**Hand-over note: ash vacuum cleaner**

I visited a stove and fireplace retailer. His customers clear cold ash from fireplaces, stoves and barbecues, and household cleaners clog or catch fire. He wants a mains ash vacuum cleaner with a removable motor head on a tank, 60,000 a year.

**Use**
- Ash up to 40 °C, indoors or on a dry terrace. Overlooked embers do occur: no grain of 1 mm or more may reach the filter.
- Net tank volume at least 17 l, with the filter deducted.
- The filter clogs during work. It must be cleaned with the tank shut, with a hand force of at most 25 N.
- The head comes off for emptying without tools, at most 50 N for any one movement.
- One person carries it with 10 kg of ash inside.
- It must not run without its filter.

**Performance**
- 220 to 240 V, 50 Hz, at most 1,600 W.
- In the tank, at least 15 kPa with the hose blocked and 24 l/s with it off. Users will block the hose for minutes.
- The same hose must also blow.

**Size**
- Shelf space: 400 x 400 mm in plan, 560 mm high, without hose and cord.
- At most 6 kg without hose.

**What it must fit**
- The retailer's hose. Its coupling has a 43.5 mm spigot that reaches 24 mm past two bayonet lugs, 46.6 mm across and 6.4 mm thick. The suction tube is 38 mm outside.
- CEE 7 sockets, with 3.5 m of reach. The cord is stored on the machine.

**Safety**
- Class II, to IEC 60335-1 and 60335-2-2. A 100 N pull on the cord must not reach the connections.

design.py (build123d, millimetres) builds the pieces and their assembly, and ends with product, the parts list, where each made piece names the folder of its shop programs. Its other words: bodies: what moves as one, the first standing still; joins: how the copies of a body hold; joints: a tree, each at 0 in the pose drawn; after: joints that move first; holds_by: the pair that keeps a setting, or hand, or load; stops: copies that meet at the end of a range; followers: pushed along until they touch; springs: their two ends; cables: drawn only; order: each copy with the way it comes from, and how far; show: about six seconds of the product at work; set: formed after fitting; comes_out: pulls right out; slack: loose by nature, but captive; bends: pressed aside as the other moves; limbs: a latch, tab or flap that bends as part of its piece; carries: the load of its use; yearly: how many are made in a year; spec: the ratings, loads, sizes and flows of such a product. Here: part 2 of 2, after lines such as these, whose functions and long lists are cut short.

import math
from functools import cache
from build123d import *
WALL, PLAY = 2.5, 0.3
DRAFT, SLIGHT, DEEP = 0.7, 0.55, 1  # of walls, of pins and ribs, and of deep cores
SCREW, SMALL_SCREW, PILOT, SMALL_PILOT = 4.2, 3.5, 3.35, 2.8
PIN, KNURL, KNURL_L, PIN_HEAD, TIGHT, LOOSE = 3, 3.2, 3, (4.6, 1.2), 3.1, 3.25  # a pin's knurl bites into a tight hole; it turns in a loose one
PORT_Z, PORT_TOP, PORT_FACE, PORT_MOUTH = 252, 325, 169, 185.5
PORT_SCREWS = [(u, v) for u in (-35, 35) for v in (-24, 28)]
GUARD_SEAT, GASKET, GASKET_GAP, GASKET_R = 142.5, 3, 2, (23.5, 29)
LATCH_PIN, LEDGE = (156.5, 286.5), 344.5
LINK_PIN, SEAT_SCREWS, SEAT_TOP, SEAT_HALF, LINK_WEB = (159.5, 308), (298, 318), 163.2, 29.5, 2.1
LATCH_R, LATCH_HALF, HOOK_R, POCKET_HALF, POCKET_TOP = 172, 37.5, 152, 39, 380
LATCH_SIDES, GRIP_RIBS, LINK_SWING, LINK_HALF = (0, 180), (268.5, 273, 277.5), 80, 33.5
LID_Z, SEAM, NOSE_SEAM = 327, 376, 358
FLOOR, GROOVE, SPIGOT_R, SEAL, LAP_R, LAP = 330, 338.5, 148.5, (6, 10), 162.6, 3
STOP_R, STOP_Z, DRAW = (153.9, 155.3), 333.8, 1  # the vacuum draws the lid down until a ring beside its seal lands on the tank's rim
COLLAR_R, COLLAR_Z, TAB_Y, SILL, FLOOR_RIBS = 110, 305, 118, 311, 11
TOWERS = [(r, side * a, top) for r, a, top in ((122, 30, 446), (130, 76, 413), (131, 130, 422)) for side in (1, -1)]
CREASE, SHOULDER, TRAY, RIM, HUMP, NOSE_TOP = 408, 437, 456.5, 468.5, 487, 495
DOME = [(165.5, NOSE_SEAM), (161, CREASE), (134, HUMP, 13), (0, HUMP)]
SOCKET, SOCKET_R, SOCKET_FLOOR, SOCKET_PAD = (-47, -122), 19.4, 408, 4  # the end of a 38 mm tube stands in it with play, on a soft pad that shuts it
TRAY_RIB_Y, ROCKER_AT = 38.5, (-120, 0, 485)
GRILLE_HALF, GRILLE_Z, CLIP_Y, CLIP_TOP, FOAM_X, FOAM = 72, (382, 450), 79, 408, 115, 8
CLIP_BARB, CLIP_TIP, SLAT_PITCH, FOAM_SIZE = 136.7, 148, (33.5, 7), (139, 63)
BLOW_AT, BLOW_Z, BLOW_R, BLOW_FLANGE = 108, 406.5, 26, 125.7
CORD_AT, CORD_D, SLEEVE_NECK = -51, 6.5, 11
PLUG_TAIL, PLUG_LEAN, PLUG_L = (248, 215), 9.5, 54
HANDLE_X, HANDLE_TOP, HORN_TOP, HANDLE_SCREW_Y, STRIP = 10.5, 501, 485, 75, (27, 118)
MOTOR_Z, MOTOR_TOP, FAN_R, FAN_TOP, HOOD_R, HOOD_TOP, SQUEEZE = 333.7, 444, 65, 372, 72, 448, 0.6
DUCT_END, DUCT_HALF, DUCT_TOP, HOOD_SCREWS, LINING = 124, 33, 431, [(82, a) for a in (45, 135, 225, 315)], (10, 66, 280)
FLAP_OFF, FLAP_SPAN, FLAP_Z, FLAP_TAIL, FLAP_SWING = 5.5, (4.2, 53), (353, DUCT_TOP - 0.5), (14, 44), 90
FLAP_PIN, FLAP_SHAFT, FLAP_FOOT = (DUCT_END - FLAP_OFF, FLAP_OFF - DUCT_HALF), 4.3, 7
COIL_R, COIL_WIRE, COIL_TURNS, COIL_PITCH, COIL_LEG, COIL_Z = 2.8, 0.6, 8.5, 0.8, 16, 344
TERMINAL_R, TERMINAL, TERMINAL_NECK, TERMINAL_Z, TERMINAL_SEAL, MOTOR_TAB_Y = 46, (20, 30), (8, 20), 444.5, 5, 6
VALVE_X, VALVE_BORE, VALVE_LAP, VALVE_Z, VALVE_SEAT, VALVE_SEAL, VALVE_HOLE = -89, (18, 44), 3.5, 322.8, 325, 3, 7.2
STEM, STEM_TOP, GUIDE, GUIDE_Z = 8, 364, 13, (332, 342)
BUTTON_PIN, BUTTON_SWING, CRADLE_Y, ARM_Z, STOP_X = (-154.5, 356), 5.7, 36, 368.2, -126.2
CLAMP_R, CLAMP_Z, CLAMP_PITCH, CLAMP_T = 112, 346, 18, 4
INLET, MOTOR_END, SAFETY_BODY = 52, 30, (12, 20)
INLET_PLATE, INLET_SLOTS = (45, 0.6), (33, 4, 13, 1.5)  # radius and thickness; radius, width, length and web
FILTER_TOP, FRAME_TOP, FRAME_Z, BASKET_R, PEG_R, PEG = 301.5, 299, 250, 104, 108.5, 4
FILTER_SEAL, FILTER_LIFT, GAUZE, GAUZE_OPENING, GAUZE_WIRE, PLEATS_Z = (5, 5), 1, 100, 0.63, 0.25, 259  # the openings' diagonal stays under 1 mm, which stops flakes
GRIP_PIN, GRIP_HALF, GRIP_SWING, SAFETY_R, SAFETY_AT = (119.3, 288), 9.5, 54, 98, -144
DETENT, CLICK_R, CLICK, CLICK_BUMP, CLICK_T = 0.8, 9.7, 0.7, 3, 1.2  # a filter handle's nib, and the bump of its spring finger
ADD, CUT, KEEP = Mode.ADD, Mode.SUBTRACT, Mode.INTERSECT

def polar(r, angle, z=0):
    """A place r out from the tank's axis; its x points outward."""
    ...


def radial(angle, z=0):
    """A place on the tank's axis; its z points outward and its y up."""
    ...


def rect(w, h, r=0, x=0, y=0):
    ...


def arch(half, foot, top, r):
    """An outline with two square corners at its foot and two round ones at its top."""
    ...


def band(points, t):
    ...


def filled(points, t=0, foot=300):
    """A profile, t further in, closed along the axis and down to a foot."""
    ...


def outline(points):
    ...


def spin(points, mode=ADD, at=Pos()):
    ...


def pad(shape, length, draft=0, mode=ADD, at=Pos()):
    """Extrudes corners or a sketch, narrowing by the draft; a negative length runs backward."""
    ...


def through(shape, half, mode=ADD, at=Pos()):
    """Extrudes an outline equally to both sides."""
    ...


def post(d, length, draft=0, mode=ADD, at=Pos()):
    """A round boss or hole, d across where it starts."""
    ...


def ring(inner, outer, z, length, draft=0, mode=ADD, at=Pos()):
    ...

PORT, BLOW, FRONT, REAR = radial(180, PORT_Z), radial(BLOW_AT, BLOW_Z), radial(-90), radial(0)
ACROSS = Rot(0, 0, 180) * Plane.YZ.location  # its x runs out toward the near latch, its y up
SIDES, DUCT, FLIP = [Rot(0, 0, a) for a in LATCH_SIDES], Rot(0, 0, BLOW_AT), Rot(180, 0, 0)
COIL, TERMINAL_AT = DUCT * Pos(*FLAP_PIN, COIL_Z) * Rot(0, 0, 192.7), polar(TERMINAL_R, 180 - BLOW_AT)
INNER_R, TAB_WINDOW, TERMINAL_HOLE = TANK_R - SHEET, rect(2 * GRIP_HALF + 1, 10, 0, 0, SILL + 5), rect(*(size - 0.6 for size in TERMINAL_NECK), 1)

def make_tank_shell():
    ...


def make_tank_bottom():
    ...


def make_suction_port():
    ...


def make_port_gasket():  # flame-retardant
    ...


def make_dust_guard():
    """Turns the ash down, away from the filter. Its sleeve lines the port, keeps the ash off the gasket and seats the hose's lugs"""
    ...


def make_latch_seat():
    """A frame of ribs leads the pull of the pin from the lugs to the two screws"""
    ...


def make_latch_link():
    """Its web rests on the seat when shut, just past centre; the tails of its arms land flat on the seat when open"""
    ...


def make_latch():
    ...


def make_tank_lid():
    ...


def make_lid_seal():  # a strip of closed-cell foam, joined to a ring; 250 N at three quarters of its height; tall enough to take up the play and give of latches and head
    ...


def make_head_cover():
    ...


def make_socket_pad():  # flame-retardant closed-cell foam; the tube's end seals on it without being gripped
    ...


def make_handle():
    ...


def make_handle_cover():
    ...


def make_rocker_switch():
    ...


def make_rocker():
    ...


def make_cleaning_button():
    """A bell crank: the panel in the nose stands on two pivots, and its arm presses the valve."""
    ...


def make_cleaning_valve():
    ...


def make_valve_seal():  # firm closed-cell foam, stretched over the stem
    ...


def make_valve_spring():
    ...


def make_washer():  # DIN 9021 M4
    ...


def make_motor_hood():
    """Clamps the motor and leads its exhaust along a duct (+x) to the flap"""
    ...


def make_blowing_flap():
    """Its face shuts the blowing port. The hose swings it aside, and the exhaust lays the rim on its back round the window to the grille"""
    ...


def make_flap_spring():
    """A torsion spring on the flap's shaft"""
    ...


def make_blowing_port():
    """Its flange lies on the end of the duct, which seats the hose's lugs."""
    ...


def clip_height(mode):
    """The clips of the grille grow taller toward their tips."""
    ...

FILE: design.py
def make_outlet_grille():
    """Holds the outlet filter and snaps in by two clips."""
    (low, high), half = GRILLE_Z, GRILLE_HALF - PLAY
    back = radial(0, (low + high) / 2) * Pos(0, 0, FOAM_X)
    clip = [(FOAM_X, half - 2), (FOAM_X, CLIP_Y - 0.6, 2), (CLIP_BARB - 4, CLIP_Y - 0.2), (CLIP_BARB - 0.6, CLIP_Y + 1), (CLIP_BARB, CLIP_Y + 1), (CLIP_BARB, CLIP_Y + 0.2), (CLIP_TIP, CLIP_Y),
            (CLIP_TIP, CLIP_Y - 2), (FOAM_X + 2, CLIP_Y - 2.5), (FOAM_X + 2, half + 0.5), (155, half + 0.05), (155, half - 2)]
    with BuildPart() as room:
        pad(rect(2 * half - 6, high - low - 6.6, 3), 55, SLIGHT, ADD, back)
        spin(filled(DOME, 0.3), KEEP)
        with Locations(back), GridLocations(SLAT_PITCH[0], 1, 3, 1):
            pad(rect(1.4, 90), 50, -SLIGHT, CUT, Pos(0, 0, FOAM))
    with BuildPart() as grille:
        pad(arch(half - 1, (low - high) / 2 + 1.3, (high - low) / 2 - 1.3, 5), 55, -SLIGHT, ADD, back)
        with BuildPart():
            pad(arch(half, low - 3, high + 3, 7), 200, 0, ADD, REAR)
            spin(filled(DOME, -0.1), CUT)
        with BuildPart():
            for s in (1, -1):
                pad([(x, s * y, *r) for x, y, *r in clip], 40, 0, ADD, Pos(0, 0, low))
            clip_height(KEEP)
        with BuildPart(mode=CUT):  # its face follows the cover
            pad(rect(2 * half + 2, 100, 0, 0, CREASE), 210, 0, ADD, REAR)
            spin(filled(DOME, -2.1), CUT)
        add(room.part, mode=CUT)
        with Locations(back), GridLocations(*SLAT_PITCH, 4, 8):
            pad(rect(27, 3.5), 45, 0, CUT, Pos(0, 0, FOAM + 1))
    return grille.part


def make_outlet_filter():
    with BuildPart() as foam:
        pad(rect(*FOAM_SIZE, 3), FOAM)
    return foam.part


def make_motor():
    """A through-flow vacuum motor, 130 across its fan, with a square end that takes its torque and a terminal post that reaches through the hood"""
    top = MOTOR_TOP - 12
    with BuildPart() as motor:
        spin([(20, MOTOR_Z), (FAN_R, MOTOR_Z, 3), (FAN_R, FAN_TOP, 3), (44, FAN_TOP), (44, top, 5), (0, top), (0, top - 5), (39, top - 5), (39, MOTOR_Z + 5), (20, MOTOR_Z + 5)])
        pad(rect(MOTOR_END, MOTOR_END, 6), 12, 0, ADD, Pos(0, 0, top))
        for angle in (45, 135):
            through(rect(36, 42, 4, 0, top - 30), 50, CUT, radial(angle))
        with Locations(TERMINAL_AT * Pos(0, 0, TERMINAL_Z)):
            pad(rect(*TERMINAL, 2), top - 7 - TERMINAL_Z)
            pad(rect(*TERMINAL_NECK, 1), 7)
            for y in (-MOTOR_TAB_Y, MOTOR_TAB_Y):
                pad(rect(4.8, 0.8, 0, 0, y), 14)
    return motor.part


def make_terminal_seal():  # flame-retardant foam, stretched over the terminal post
    with BuildPart() as seal:
        pad(rect(*TERMINAL, 2), TERMINAL_SEAL)
        pad(TERMINAL_HOLE, TERMINAL_SEAL, 0, CUT)
    return seal.part


def make_lower_gasket():
    bead, base, r = MOTOR_Z + SQUEEZE, FLOOR + 2.5, HOOD_R - 2.7
    with BuildPart() as gasket:
        spin([(38, FLOOR + 0.6), (45.3, FLOOR + 0.6), (45.3, FLOOR), (r, FLOOR), (r, FLOOR + 13, 1), (FAN_R, FLOOR + 13, 1), (FAN_R, base, 1), (58.8, base), (58.2, bead), (56.8, bead), (56.2, base), (38, base)])
    return gasket.part


def make_upper_gasket():
    with BuildPart() as gasket:
        pad(rect(MOTOR_END + 8, MOTOR_END + 8, 10), -11, 0, ADD, Pos(0, 0, HOOD_TOP - 1))
        chamfer(gasket.faces().sort_by(Axis.Z)[-1].edges(), 2)
        ring(10, 14, HOOD_TOP - 1, 1 + SQUEEZE, 20)
        pad(rect(MOTOR_END, MOTOR_END, 6), -10, 0, CUT, Pos(0, 0, MOTOR_TOP))
        post(20, 10, 0, CUT, Pos(0, 0, MOTOR_TOP))
    return gasket.part


def slots(r, w, length, web):
    """The middles of a field of slots that lie inside a radius."""
    return [(x, y) for i in range(-20, 21) for j in range(-6, 6) if math.hypot(abs(x := i * (w + web)) + w / 2, abs(y := (j + 0.5) * (length + web)) + length / 2) < r]


def make_inlet_plate():
    """Keeps fingers out of the fan"""
    with BuildPart() as plate:
        with BuildSketch():
            Circle(INLET_PLATE[0])
            with Locations(*slots(*INLET_SLOTS)):
                Rectangle(*INLET_SLOTS[1:3], mode=CUT)
        extrude(amount=INLET_PLATE[1])
    return plate.part


def make_mesh():
    """A disc of woven wire with square openings, which stops embers; only its warp is drawn"""
    rows = [i * (GAUZE_OPENING + GAUZE_WIRE) for i in range(-107, 108)]
    gaps = [outline(rect(GAUZE_OPENING, 2 * math.sqrt((GAUZE - 4) ** 2 - x * x), 0, x)).wire() for x in rows]
    with BuildPart() as gauze:
        extrude(Face(Wire.make_circle(GAUZE), gaps), 2 * GAUZE_WIRE)
    return gauze.part


def make_sound_foam():  # flame-retardant; sprung into the tapering hood between its fins
    thick, high, arc = LINING
    with BuildPart() as foam:
        with BuildSketch(Plane.XZ), Locations((HOOD_R - thick / 2, FAN_TOP + high / 2)):
            Rectangle(thick, high)
        revolve(revolution_arc=arc)
    return foam.part


def make_filter():
    """A round case with two pegs under its rim and a bar that holds the mesh off the pleats; each pleat is a flat leaf"""
    with BuildPart() as pack:
        spin([(96, FRAME_Z + 3), (99.5, FRAME_Z + 3), (99.5, FRAME_TOP), (COLLAR_R + 2, FRAME_TOP), (COLLAR_R + 2, FILTER_TOP), (96, FILTER_TOP)])
        pad(rect(194, 2), PLEATS_Z - FRAME_Z - 3, 0, ADD, Pos(0, 0, FRAME_Z + 3))
        with BuildSketch(Plane.XY.offset(PLEATS_Z)):
            with GridLocations(6, 1, 31, 1):
                Rectangle(0.6, 200)
            Circle(97, mode=KEEP)
        extrude(amount=FRAME_TOP - PLEATS_Z)
        with PolarLocations(PEG_R, 2):
            post(PEG, -WALL, 0, ADD, Pos(0, 0, FRAME_TOP))
    return pack.part


def make_filter_seal():  # a strip of soft foam, joined to a ring; 40 N at two thirds of its height
    with BuildPart() as seal:
        ring(COLLAR_R + 1 - FILTER_SEAL[0], COLLAR_R + 1, FILTER_TOP, FILTER_SEAL[1])
    return seal.part


def make_filter_frame():
    y, z = GRIP_PIN
    top = Pos(0, 0, FRAME_TOP)
    with BuildPart() as frame:
        post(2 * BASKET_R, FRAME_Z - FRAME_TOP, 1, ADD, top)
        post(2 * COLLAR_R + 6, -WALL, 0, ADD, top)
        with Locations(*SIDES):
            for x in (-GRIP_HALF - 2, GRIP_HALF + 2):  # lugs for a handle
                pad(rect(3.2, y + 8 - BASKET_R, 0, x, -(y + 2 + BASKET_R) / 2), z - 5 - FRAME_TOP, DRAFT, ADD, top)
            post(TIGHT, 40, 0, CUT, ACROSS * Pos(y, z, -20))
            post(PEG + PLAY, -WALL, 0, CUT, top * Pos(PEG_R, 0))
            pad(rect(3, 7, 0, 0, CLICK_R + 3.5 - y), z + 1.25 - FRAME_TOP, DRAFT, ADD, top)  # the handle clicks under this rib
        post(2 * (BASKET_R - WALL), FRAME_Z + WALL - FRAME_TOP, 1, CUT, top)
        with BuildSketch(Plane.XY.offset(FRAME_Z)):
            Circle(96)
            with PolarLocations(0, 3, angular_range=180):
                Rectangle(200, 4, mode=CUT)
            Circle(12, mode=CUT)
        extrude(amount=WALL, mode=CUT)
    return frame.part


def make_filter_handle():
    """Its hook, straight over the pivot at its origin, ramps the frame up against the lid. A spring finger clicks it shut on the frame, whatever the seal does"""
    out = CLICK_R - PLAY
    finger = band([(-out, 0), (-out, -out, out - 0.1), (5.5, -out)], CLICK_T)
    hook = SILL - GRIP_PIN[1]
    nib = [(-8, hook + 3.2, 0.5), (-8, hook + 1.9, 0.5), (-3.2, hook - DETENT), (-2.7, hook - DETENT), (-1.8, hook)]
    side = [(-3.6, -3.6, 3), (1, -3.6, 1), (9.7, -27, 1), (12.5, -26, 1), (4.6, -3, 1), (4.6, hook + 3.2, 2), *nib, (1.6, hook, 0.3), (1.6, 5, 1), (-3.6, 3, 2)]
    with BuildPart() as handle:
        for length in (GRIP_HALF, -GRIP_HALF):
            pad(side, length, DRAFT, ADD, ACROSS)
            pad(finger, length, SLIGHT, ADD, ACROSS)
            post(CLICK_BUMP, length, SLIGHT, ADD, ACROSS * Pos(CLICK_BUMP / 2 - CLICK_R - CLICK, 0))
            post(LOOSE, length, -SLIGHT, CUT, ACROSS)
    return handle.part


def make_safety_switch():
    """A sealed snap-in plunger switch, on the clean side of the filter, whose rim presses it"""
    with BuildPart() as switch:
        pad(rect(16, 24, 2), -2)
        pad(rect(*SAFETY_BODY), 22)
        post(10, -16)
        for s in (1, -1):
            through([(9 * s, FLOOR - LID_Z), (10.6 * s, FLOOR - LID_Z), (10 * s, 12), (9 * s, 12)], 3, ADD, REAR)
            pad(rect(4.8, 0.8, 0, 0, 6 * s), 30)
        post(6.1, 26, 0, CUT, Pos(0, 0, -16))
    return switch.part


def make_plunger():
    with BuildPart() as plunger:
        post(6, 33.5, 0, ADD, Pos(0, 0, FILTER_TOP - LID_Z))
    return plunger.part

def make_cord_sleeve():
    """Along z, from the outside of the wall that it is trapped in."""
    neck, grooves = SLEEVE_NECK / 2, [p for z in (4, 8.5, 13, 17.5) for p in ((6.5, z), (4.8, z + 0.2), (4.8, z + 2), (6.5, z + 2.2))]
    with BuildPart() as sleeve:
        spin([(CORD_D / 2, -6), (8, -6), (8, -3.5), (neck, -3.5), (neck, 0), (9, 0), (9, 2.5, 1), (6.5, 2.6), *grooves, (6.5, 22, 1), (CORD_D / 2, 22)])
        pad(rect(12.6, 1.6), 19, 0, ADD, Pos(0, 0, 2))
        post(CORD_D, 30, 0, CUT, Pos(0, 0, -7))
    return sleeve.part


def make_cord_clamp():
    with BuildPart() as clamp:
        pad(rect(9, CLAMP_PITCH + 9, 4), CLAMP_T, DRAFT)
        for y in (-CLAMP_PITCH / 2, CLAMP_PITCH / 2):
            post(SMALL_SCREW + 0.4, CLAMP_T, -DRAFT, CUT, Pos(0, y))
    return clamp.part


def make_plug():
    """CEE 7/17: 37 across, pins 4.8 at 19 centres. The origin is where the cord enters."""
    with BuildPart() as plug:
        post(37, 9, 0, ADD, Pos(0, 0, -PLUG_L))
        pad(rect(39.5, 4), 9, 0, ADD, Pos(0, 0, -PLUG_L))
        loft([Pos(0, 0, z) * outline(rect(w, h, r)) for z, w, h, r in ((9 - PLUG_L, 34, 14, 5), (18 - PLUG_L, 32, 14, 5), (-19, 20, 14, 4))], ruled=True)
        pad(rect(11, 17), 2.5, 0, ADD, Pos(0, 0, -23))  # a ledge and ribs for the fingers
        for z in range(-36, -24, 2):
            pad(rect(9, 15), 1, 0, ADD, Pos(0, 0, z))
        spin([(0, 0), (6.3, 0, 1), *[p for z in range(-4, -18, -3) for p in ((6.6, z), (5.4, z - 0.2), (5.4, z - 1.2), (6.6, z - 1.4))], (7, -20), (0, -20)])
        for s in (1, -1):
            spin([(0, 0), (2.4, 0), (2.4, -19, 2.2), (0, -19)], ADD, Pos(9.5 * s, 0, -PLUG_L))
            post(5.6, 9, 0, CUT, Pos(0, 10 * s, -PLUG_L))
            pad(rect(4, 10, 0, 0, 16 * s), 9, 0, CUT, Pos(0, 0, -PLUG_L))
    return plug.part


def make_screw(d, length):
    with BuildPart() as screw:
        spin([(0, -length), (0.1 * d, -length), (d / 2, 0.8 * d - length), (d / 2, 0), (0.95 * d, 0), (0.95 * d, 0.48 * d), (0.62 * d, 0.83 * d), (0, 0.83 * d)])
    return screw.part


def pin_profile(half):
    """A pin through a piece 2 x half wide: its head at +z, a knurl under the head."""
    (head, high), r = PIN_HEAD, PIN / 2
    return [(0, 0.4 - half), (r - 0.3, 0.4 - half), (r, 0.9 - half), (r, half - KNURL_L - 0.3), (KNURL / 2, half - KNURL_L), (KNURL / 2, half),
            (head / 2, half), (head / 2, half + high - 0.4), (head / 2 - 0.6, half + high), (0, half + high)]


def make_pin(half):
    with BuildPart() as pin:
        spin(pin_profile(half))
    return pin.part


PIN_HALF = {"link": LINK_HALF, "latch": LATCH_HALF - 0.1, "handle": GRIP_HALF + 3.5}
WASHERS = [side * FRONT * Pos(0, z, INNER_R - 0.12) * FLIP for side in SIDES for z in SEAT_SCREWS]
SAFETY, CLAMP = polar(SAFETY_R, SAFETY_AT, LID_Z), polar(CLAMP_R, CORD_AT, CLAMP_Z + 2.7)
SLEEVE = radial(CORD_AT, SEAM) * Pos(0, 0, 164.4)
PLUG = polar(PLUG_TAIL[0], CORD_AT, PLUG_TAIL[1]) * Rot(0, -PLUG_LEAN, 0) * Rot(0, 0, 16)

if __name__ == "__main__":
    seat, link, latch, grip = make_latch_seat(), make_latch_link(), make_latch(), make_filter_handle()
    screw, port_screw, short_screw, washer = make_screw(SCREW, 16), make_screw(SMALL_SCREW, 16), make_screw(SMALL_SCREW, 13), make_washer()
    assembly = Compound(children=[
        Pos() * make_tank_shell(),  # Tank shell-1
        Pos() * make_tank_bottom(),  # Tank bottom-1
        Pos() * make_suction_port(),  # Suction port-1
        Pos() * make_port_gasket(),  # Port gasket-1
        Pos() * make_dust_guard(),  # Dust guard-1
        *[PORT * Pos(u, v, GUARD_SEAT) * FLIP * port_screw for u, v in PORT_SCREWS],  # Small screw
        *[side * seat for side in SIDES],  # Latch seat
        *[at * washer for at in WASHERS],  # Washer
        *[at * Pos(0, 0, 1) * short_screw for at in WASHERS],  # Seat screw
        *[side * link for side in SIDES],  # Latch link
        *[side * ACROSS * Pos(LINK_PIN) * make_pin(PIN_HALF["link"]) for side in SIDES],  # Link pin
        *[side * latch for side in SIDES],  # Latch
        *[side * ACROSS * Pos(LATCH_PIN) * make_pin(PIN_HALF["latch"]) for side in SIDES],  # Latch pin
        Pos() * make_tank_lid(),  # Tank lid-1
        Pos() * make_lid_seal(),  # Lid seal-1
        Pos(0, 0, FLOOR) * make_inlet_plate(),  # Inlet plate-1
        Pos() * make_lower_gasket(),  # Lower gasket-1
        DUCT * make_motor(),  # Motor-1
        DUCT * make_upper_gasket(),  # Upper gasket-1
        DUCT * TERMINAL_AT * Pos(0, 0, TERMINAL_Z) * make_terminal_seal(),  # Terminal seal-1
        DUCT * Rot(0, 0, 180 - LINING[2] / 2) * make_sound_foam(),  # Sound foam-1
        DUCT * make_motor_hood(),  # Motor hood-1
        *[DUCT * polar(r, a, FLOOR + 3) * screw for r, a in HOOD_SCREWS],  # Screw
        DUCT * Pos(*FLAP_PIN) * make_blowing_flap(),  # Blowing flap-1
        COIL * make_flap_spring(),  # Flap spring-1
        DUCT * make_blowing_port(),  # Blowing port-1
        Pos(VALVE_X, 0, VALVE_Z) * make_cleaning_valve(),  # Cleaning valve-1
        Pos(VALVE_X, 0, VALVE_Z) * make_valve_seal(),  # Valve seal-1
        Pos(VALVE_X, 0, GUIDE_Z[1]) * make_valve_spring(),  # Valve spring-1
        Pos(VALVE_X, 0, STEM_TOP) * washer,  # Washer-5
        Pos(VALVE_X, 0, STEM_TOP + 1) * short_screw,  # Valve screw-1
        Pos() * make_cleaning_button(),  # Cleaning button-1
        SAFETY * make_safety_switch(),  # Safety switch-1
        SAFETY * make_plunger(),  # Plunger-1
        SLEEVE * make_cord_sleeve(),  # Cord sleeve-1
        CLAMP * make_cord_clamp(),  # Cord clamp-1
        *[CLAMP * Pos(0, y, CLAMP_T) * port_screw for y in (-CLAMP_PITCH / 2, CLAMP_PITCH / 2)],  # Small screw
        PLUG * make_plug(),  # Plug-1
        Pos() * make_head_cover(),  # Head cover-1
        Pos(*SOCKET, SOCKET_FLOOR) * make_socket_pad(),  # Socket pad-1
        *[polar(r, a, z - 3) * FLIP * screw for r, a, z in TOWERS],  # Screw
        Pos(HANDLE_X, 0) * make_handle(),  # Handle-1
        Pos(HANDLE_X, 0) * make_handle_cover(),  # Handle cover-1
        *[Pos(HANDLE_X, y, RIM - WALL) * FLIP * screw for y in (-HANDLE_SCREW_Y, HANDLE_SCREW_Y)],  # Screw
        Pos(ROCKER_AT) * make_rocker_switch(),  # Rocker switch-1
        Pos(ROCKER_AT) * make_rocker(),  # Rocker-1
        Pos() * make_outlet_grille(),  # Outlet grille-1
        radial(0, sum(GRILLE_Z) / 2) * Pos(0, 0, FOAM_X) * make_outlet_filter(),  # Outlet filter-1
        Pos() * make_filter_frame(),  # Filter frame-1
        Pos(0, 0, FRAME_Z + WALL) * make_mesh(),  # Mesh-1
        Pos() * make_filter(),  # Filter-1
        Pos() * make_filter_seal(),  # Filter seal-1
        *[side * Pos(0, -GRIP_PIN[0], GRIP_PIN[1]) * grip for side in SIDES],  # Filter handle
        *[side * ACROSS * Pos(GRIP_PIN) * make_pin(PIN_HALF["handle"]) for side in SIDES],  # Handle pin
    ])

GREY, DARK, BLACK = "#9aa0a6 plastic", "#4a4e54 plastic", "black plastic"
MADE = {
    "Tank shell": ("steel DC01", "#c4c8cc paint"), "Tank bottom": ("steel DC01", "#c4c8cc paint"), "Suction port": ("PP V0", DARK), "Port gasket": ("foam", "black foam"),
    "Dust guard": ("PP V0", BLACK), "Latch seat": ("PA6-GF30", BLACK), "Latch link": ("PA6", BLACK), "Latch": ("PA6-GF30", GREY), "Tank lid": ("PP V0", DARK), "Lid seal": ("foam", "black foam"),
    "Inlet plate": ("galvanised steel DX51D", "zinc steel"), "Lower gasket": ("rubber EPDM", "black rubber"), "Upper gasket": ("rubber EPDM", "black rubber"), "Sound foam": ("foam", "grey foam"),
    "Motor hood": ("PP V0", BLACK), "Blowing flap": ("PP V0", BLACK), "Flap spring": ("spring steel", "steel"), "Blowing port": ("PP V0", DARK), "Cleaning valve": ("acetal (POM)", "white plastic"),
    "Valve seal": ("foam", "black foam"), "Valve spring": ("spring steel", "steel"), "Cleaning button": ("PC-ABS V0", DARK), "Cord sleeve": ("TPE", "black rubber"), "Cord clamp": ("PA6", "white plastic"),
    "Head cover": ("PP V0", GREY), "Handle": ("PP-GF30", DARK), "Handle cover": ("PP", DARK), "Outlet grille": ("PP V0", DARK), "Outlet filter": ("foam", "grey foam"), "Filter frame": ("PP V0", BLACK),
    "Socket pad": ("foam", "black foam"), "Terminal seal": ("foam", "black foam"), "Filter seal": ("foam", "black foam"), "Filter handle": ("PA6", GREY),
    **{f"{name.title()} pin": ("cold-heading steel C10C", "zinc steel") for name in PIN_HALF},
}
X, Y, Z = Vector(1, 0, 0), Vector(0, 1, 0), Vector(0, 0, 1)
LIFT, CLICK_SWING = 120, 4.5  # the head is lifted off; a filter handle's finger bends aside
CENTRE, SLACK, OPEN = (15, 9.5), (LINK_SWING, 55), (LINK_SWING, 85)  # link and latch: just over dead centre, hook lifted, hook tipped clear
NEAR_FAR = ((1, -1), (2, 1))  # the number of a copy, and the sign of its y


def copies(name, first, last):
    return [f"{name}-{i}" for i in range(first, last + 1)]


def ones(*names):
    return [f"{name}-1" for name in names]


def put(what, way=Z, travel=60):
    return {"put": what if isinstance(what, list) else [what], "from": way, "travel": travel}


def group(name, first, *steps):
    return {"group": name, "steps": [{"put": [first]}, *steps]}


def latches(link, latch):
    return {f"{joint} {i}": angle for joint, angle in (("link", link), ("latch", latch)) for i in (1, 2)}


def spot(place, x=0, y=0, z=0):
    return (place * Pos(x, y, z)).position


def cable(d, colour, *points, start="head"):
    return {"d": d, "finish": f"{colour} rubber", "through": [["head" if i else start, *point] for i, point in enumerate(points)]}


OUT, DUCT_WAY = spot(polar(1, CORD_AT)), spot(DUCT, 1)
CORD_END = spot(polar(CLAMP_R - 12, CORD_AT, CLAMP_Z))
ROUND_HOOD = [(spot(polar(92, -90, 385)), -X + Z / 2), (spot(polar(92, -130, 425)), Y - X + Z)]
LIVE, NEUTRAL = ([(Vector(-70, y - 16, HOOD_TOP + 18), X + Y), (Vector(-TERMINAL_R, y, TERMINAL_Z + 12), -Z)] for y in (MOTOR_TAB_Y, -MOTOR_TAB_Y))
product = {
    "name": "Ash vacuum cleaner",
    "yearly": 60000,
    "pieces": {
        **{name: {"folder": name.lower().replace(" ", "_"), "material": material, "finish": finish, **({"set": True} if name in ("Tank shell", "Tank bottom") else {})} for name, (material, finish) in MADE.items()},
        "Screw": {"bought": "TAPPING 4.2x16"}, "Valve screw": {"bought": "TAPPING 3.5x13"}, "Small screw": {"bought": "TAPPING 3.5x16"}, "Seat screw": {"bought": "TAPPING 3.5x13"},
        "Washer": {"bought": "DIN 9021 M4 washer", "material": "steel", "finish": "zinc steel"},
        "Motor": {"bought": "vacuum motor with fan 230 V 1400 W, 20.5 kPa, 41 l/s, double insulated, with thermal cut-out and suppressor", "material": "steel", "finish": "zinc steel", "grams": 1200},
        "Mesh": {"bought": "woven wire gauze disc 200, stainless, 0.63 square opening x 0.25 wire", "material": "stainless steel 304", "finish": "steel", "grams": 28},
        "Filter": {"bought": "pleated polyester filter 200 x 40", "material": "PET", "finish": "white plastic", "grams": 160},
        "Plug": {"bought": "mains plug CEE 7/17 250 V 16 A, moulded on 4 m of H05VV-F 2 x 1.0", "material": "PVC", "finish": BLACK, "grams": 45},
        **{name: {"bought": "snap-in oval rocker switch 250 V 16 A", "material": "PA6", "finish": BLACK, "grams": 6} for name in ("Rocker switch", "Rocker")},
        **{name: {"bought": "sealed snap-in plunger switch 250 V 16 A, normally open, with panel gasket", "material": "PA6", "finish": BLACK, "grams": 4} for name in ("Safety switch", "Plunger")},
    },
    "bodies": {
        "tank": ["Tank shell-1"],
        "head": ones("Tank lid", "Lid seal", "Inlet plate", "Lower gasket", "Motor", "Upper gasket", "Terminal seal", "Sound foam", "Motor hood", "Flap spring", "Blowing port", "Valve spring", "Safety switch", "Cord sleeve",
                     "Cord clamp", "Head cover", "Socket pad", "Handle", "Handle cover", "Rocker switch", "Outlet grille", "Outlet filter") + copies("Screw", 1, 12) + copies("Small screw", 5, 6),
        "filter": ones("Filter frame", "Mesh", "Filter", "Filter seal") + copies("Handle pin", 1, 2),
        "valve": ones("Cleaning valve", "Valve seal", "Valve screw") + ["Washer-5"],
        "button": ["Cleaning button-1"], "rocker": ["Rocker-1"], "flap": ["Blowing flap-1"], "plunger": ["Plunger-1"], "plug": ["Plug-1"],
        **{f"link {i}": [f"Latch link-{i}", f"Link pin-{i}"] for i in (1, 2)},
        **{f"latch {i}": [f"Latch-{i}", f"Latch pin-{i}"] for i in (1, 2)},
        **{f"filter handle {i}": [f"Filter handle-{i}"] for i in (1, 2)},
    },
    "joins": [
        ["Tank bottom-1", "Tank shell-1", "crimp"],  # a rolled lock seam with sealing compound
        ["Port gasket-1", "Tank shell-1", "glue"], ["Lid seal-1", "Tank lid-1", "press"], ["Valve seal-1", "Cleaning valve-1", "press"],
        ["Socket pad-1", "Head cover-1", "press"], ["Filter seal-1", "Filter-1", "glue"], ["Terminal seal-1", "Motor-1", "press"], ["Sound foam-1", "Motor hood-1", "press"], ["Outlet filter-1", "Outlet grille-1", "press"],
        ["Rocker switch-1", "Head cover-1", "snap"], ["Safety switch-1", "Tank lid-1", "snap"], ["Outlet grille-1", "Head cover-1", "snap"], ["Handle cover-1", "Handle-1", "snap"],
        *([f"{pin}-{i}", f"{eye}-{i}", "press"] for i in (1, 2) for pin, eye in (("Link pin", "Latch link"), ("Latch pin", "Latch"))),
        *([f"Handle pin-{i}", "Filter frame-1", "press"] for i in (1, 2)),
    ],
    "joints": [
        # The seal's spring-back holds a shut link against its seat, past dead centre; only an open one swings freely
        *({"name": f"link {i}", "type": "hinge", "on": "tank", "moves": f"link {i}", "at": [0, s * LINK_PIN[0], LINK_PIN[1]], "axis": X * s, "range": [0, LINK_SWING],
           "holds_by": "hand", "after": {"lift": LIFT, f"latch {i}": 45}} for i, s in NEAR_FAR),
        # On a fully open link the latch falls on over until it hangs
        *({"name": f"latch {i}", "type": "hinge", "on": f"link {i}", "moves": f"latch {i}", "at": [0, s * LATCH_PIN[0], LATCH_PIN[1]], "axis": X * -s, "range": [0, 98],
           "holds_by": [f"Latch-{i}", "Tank lid-1"], "after": {"lift": LIFT, f"link {i}": 25}} for i, s in NEAR_FAR),
        # The latches hold the head down; the hand holds it once they are open
        {"name": "lift", "type": "slide", "on": "tank", "moves": "head", "at": [0, 0, LID_Z], "axis": Z, "range": [-DRAW, LIFT], "comes_out": True, "holds_by": "hand", "after": latches(*OPEN)},
        {"name": "rocker", "type": "hinge", "on": "head", "moves": "rocker", "at": ROCKER_AT, "axis": X, "range": [0, 15], "holds_by": ["Rocker-1", "Rocker switch-1"]},
        {"name": "button", "type": "hinge", "on": "head", "moves": "button", "at": [BUTTON_PIN[0], 0, BUTTON_PIN[1]], "axis": Y, "range": [0, BUTTON_SWING], "holds_by": "hand"},  # the valve's spring returns it to within its free play
        {"name": "valve", "type": "slide", "on": "head", "moves": "valve", "at": [VALVE_X, 0, VALVE_Z], "axis": -Z, "range": [0, 7]},
        {"name": "flap", "type": "hinge", "on": "head", "moves": "flap", "at": spot(DUCT, *FLAP_PIN, BLOW_Z), "axis": Z, "range": [0, FLAP_SWING]},
        {"name": "filter", "type": "slide", "on": "head", "moves": "filter", "at": [0, 0, FRAME_TOP], "axis": -Z, "range": [-DETENT, 60], "comes_out": True, "holds_by": ["Filter handle-1", "Tank lid-1"],
         "after": {**latches(*OPEN), "lift": LIFT, "filter handle 1": GRIP_SWING, "filter handle 2": GRIP_SWING}},
        *({"name": f"filter handle {i}", "type": "hinge", "on": "filter", "moves": f"filter handle {i}", "at": [0, s * GRIP_PIN[0], GRIP_PIN[1]], "axis": X * -s, "range": [0, GRIP_SWING],
           "holds_by": [f"Filter handle-{i}", "Filter frame-1"], "after": {"filter": -DETENT, f"click {i}": CLICK_SWING}} for i, s in NEAR_FAR),  # its nib lifts the frame as it rides over the sill
        {"name": "plunger", "type": "slide", "on": "head", "moves": "plunger", "at": spot(SAFETY), "axis": -Z, "range": [-1, 3]},
        {"name": "plug", "type": "ball", "on": "head", "moves": "plug", "at": spot(PLUG), "axis": Z, "range": [-20, 20], "slack": True},  # it hangs free on 4 m of cord, of which a short length is drawn
    ],
    "limbs": [{"name": f"click {i}", "of": f"Filter handle-{i}", "box": [[-10, 4.2, -10], [10, 11, 2.5]], "at": [0, s * (GRIP_PIN[0] - 4.2), GRIP_PIN[1] - 7.7], "axis": X * -s, "range": [0, CLICK_SWING]}
              for i, s in NEAR_FAR],
    "stops": [
        {"joint": "lift", "at": -DRAW, "between": ["Tank lid-1", "Tank shell-1"]},
        *({"joint": f"link {i}", "at": 0, "between": [f"Latch link-{i}", f"Latch seat-{i}"]} for i in (1, 2)),
        *({"joint": f"link {i}", "at": LINK_SWING, "between": [f"Latch link-{i}", f"Latch seat-{i}"]} for i in (1, 2)),
        {"joint": "button", "at": 0, "between": ["Cleaning button-1", "Head cover-1"]}, {"joint": "button", "at": BUTTON_SWING, "between": ["Cleaning button-1", "Head cover-1"]},
        *({"joint": "flap", "at": at, "between": ["Blowing flap-1", "Motor hood-1"]} for at in (0, FLAP_SWING)),
    ],
    "followers": [
        {"joint": "valve", "between": ["Valve screw-1", "Cleaning button-1"], "toward": -1},
        {"joint": "plunger", "between": ["Plunger-1", "Filter-1"], "toward": 1},
    ],
    "bends": [["Lid seal-1", "Tank shell-1"], ["Filter seal-1", "Tank lid-1"]],
    "springs": [
        {"copy": "Valve spring-1", "from": ["head", [VALVE_X, 0, GUIDE_Z[1]]], "to": ["valve", [VALVE_X, 0, STEM_TOP]]},
        {"copy": "Flap spring-1", "from": ["head", spot(COIL, COIL_R, -COIL_LEG)], "to": ["flap", spot(COIL, -COIL_R, -COIL_LEG, COIL_PITCH * COIL_TURNS)]},
    ],

    "cables": [  # class II, without earth; the cores end in insulated flag receptacles on the tabs
        cable(CORD_D, "black", (spot(PLUG, z=-2), spot(PLUG, z=1) - spot(PLUG)), (spot(polar(225.5, CORD_AT, 349)), Z - OUT / 5), (spot(SLEEVE, z=27), -OUT), (spot(SLEEVE, z=-8), -OUT),
              (spot(polar(CLAMP_R + 6, CORD_AT, CLAMP_Z)), -OUT), (CORD_END, -OUT), start="plug"),
        cable(2.5, "brown", (CORD_END, -OUT), *ROUND_HOOD, (spot(Pos(ROCKER_AT), 12, -20, -38), -X), (spot(Pos(ROCKER_AT), 0, -10, -26), Z)),
        cable(2.5, "brown", (spot(Pos(ROCKER_AT), 0, 10, -26), -Z), (Vector(-108, -12, 425), -Y - Z), (spot(SAFETY, 0, -6, 28), -Z)),
        cable(2.5, "brown", (spot(SAFETY, 0, 6, 28), Z), (spot(polar(88, -158, 440)), Z), *LIVE),
        cable(2.5, "blue", (CORD_END, -OUT), *((at + Z * 6, way) for at, way in ROUND_HOOD), *NEUTRAL),
    ],

    "order": [
        {"put": ["Tank shell-1"]}, put("Tank bottom-1", -Z), put("Port gasket-1", -X), put("Suction port-1", -X), put("Dust guard-1", X), put(copies("Small screw", 1, 4), X, 30),
        *(step for i, s in NEAR_FAR for step in (put(f"Latch seat-{i}", Y * s), *(put(copies(name, 2 * i - 1, 2 * i), Y * -s, 30) for name in ("Washer", "Seat screw")), put(f"Latch link-{i}", Y * s), put(f"Link pin-{i}", X * s, 80))),
        group("valve", "Cleaning valve-1", put("Valve seal-1")),
        group("flap", "Blowing flap-1", put("Flap spring-1", -Z)),
        group("hood", "Motor hood-1", put("Sound foam-1", -Z, 130)),
        group("cover", "Head cover-1", put("Socket pad-1"), put("Blowing port-1", -DUCT_WAY, 45), put("Handle-1"), put(copies("Screw", 11, 12), -Z, 30), put("Handle cover-1"), put(ones("Rocker switch", "Rocker"))),
        group("grille", "Outlet grille-1", put("Outlet filter-1", -X)),
        group("filter", "Filter frame-1", put("Mesh-1"), put("Filter-1"), put("Filter seal-1")),
        # Filter handles and latches are pinned on beforehand and swung shut; here they are hooked in and then pinned
        group("head", "Tank lid-1", put("@valve", -Z), put("Valve spring-1"), put("Washer-5"), put("Valve screw-1"), put(ones("Safety switch", "Plunger"), -Z),
              put("Inlet plate-1"), put("Lower gasket-1"), put("Motor-1"), put("Upper gasket-1"), put("Terminal seal-1"), put("@flap"), put("@hood", Z, 130), put(copies("Screw", 1, 4)), put("Cleaning button-1"),
              put("Cord sleeve-1"), put("Plug-1", OUT), put("Cord clamp-1"), put(copies("Small screw", 5, 6)), put("@cover", Z, 130), put(copies("Screw", 5, 10), -Z, 130), put("@grille", X), put("Lid seal-1", -Z),
              put("@filter", -Z), *(step for i, s in NEAR_FAR for step in ({"put": [f"Filter handle-{i}"], "path": [Z + Y * s * 1.3, Y * s * 30]}, put(f"Handle pin-{i}", X * s, 30)))),
        put("@head", Z, 120),
        *(step for i, s in NEAR_FAR for step in ({"put": [f"Latch-{i}"], "path": [Z * 3.6, Y * s * 40]}, put(f"Latch pin-{i}", X * s, 80))),
    ],
    "show": [
        {"move": {"rocker": 15}, "seconds": 0.5}, {"move": {"button": BUTTON_SWING}, "seconds": 0.5}, {"move": {"button": 0}, "seconds": 0.4}, {"move": {"rocker": 0}, "seconds": 0.4},
        *({"move": {**latches(*pose), "lift": lift}, "seconds": seconds} for pose, lift, seconds in (
            (CENTRE, -DRAW / 2, 0.2), (SLACK, 0, 0.5), (OPEN, 0, 0.4), (OPEN, LIFT, 1.1), (OPEN, 0, 1), (SLACK, 0, 0.4), (CENTRE, -DRAW / 2, 0.5), ((0, 0), 0, 0.2))),
    ],
    "carries": [{"on": ["Handle-1"], "newtons": 170, "way": Z}],  # the machine and a tank full of ash
    "spec": {
        "volts": 230, "watts": 1400, "size": [None, None, 500], "grams": 5000,
        "work": [{"drive": "button", "by": "finger", "out": "valve", "travel": 6, "newtons": 5}],
        "loads": [{"in": "Tank shell-1", "bar": 0.25}],  # here and in the flow the pressure is a vacuum
        "flows": [{"of": "air", "bar": 0.17, "in": [2 - PORT_MOUTH, 0, PORT_Z], "out": [140, 10, BLOW_Z], "bore": 35}],
    },
}
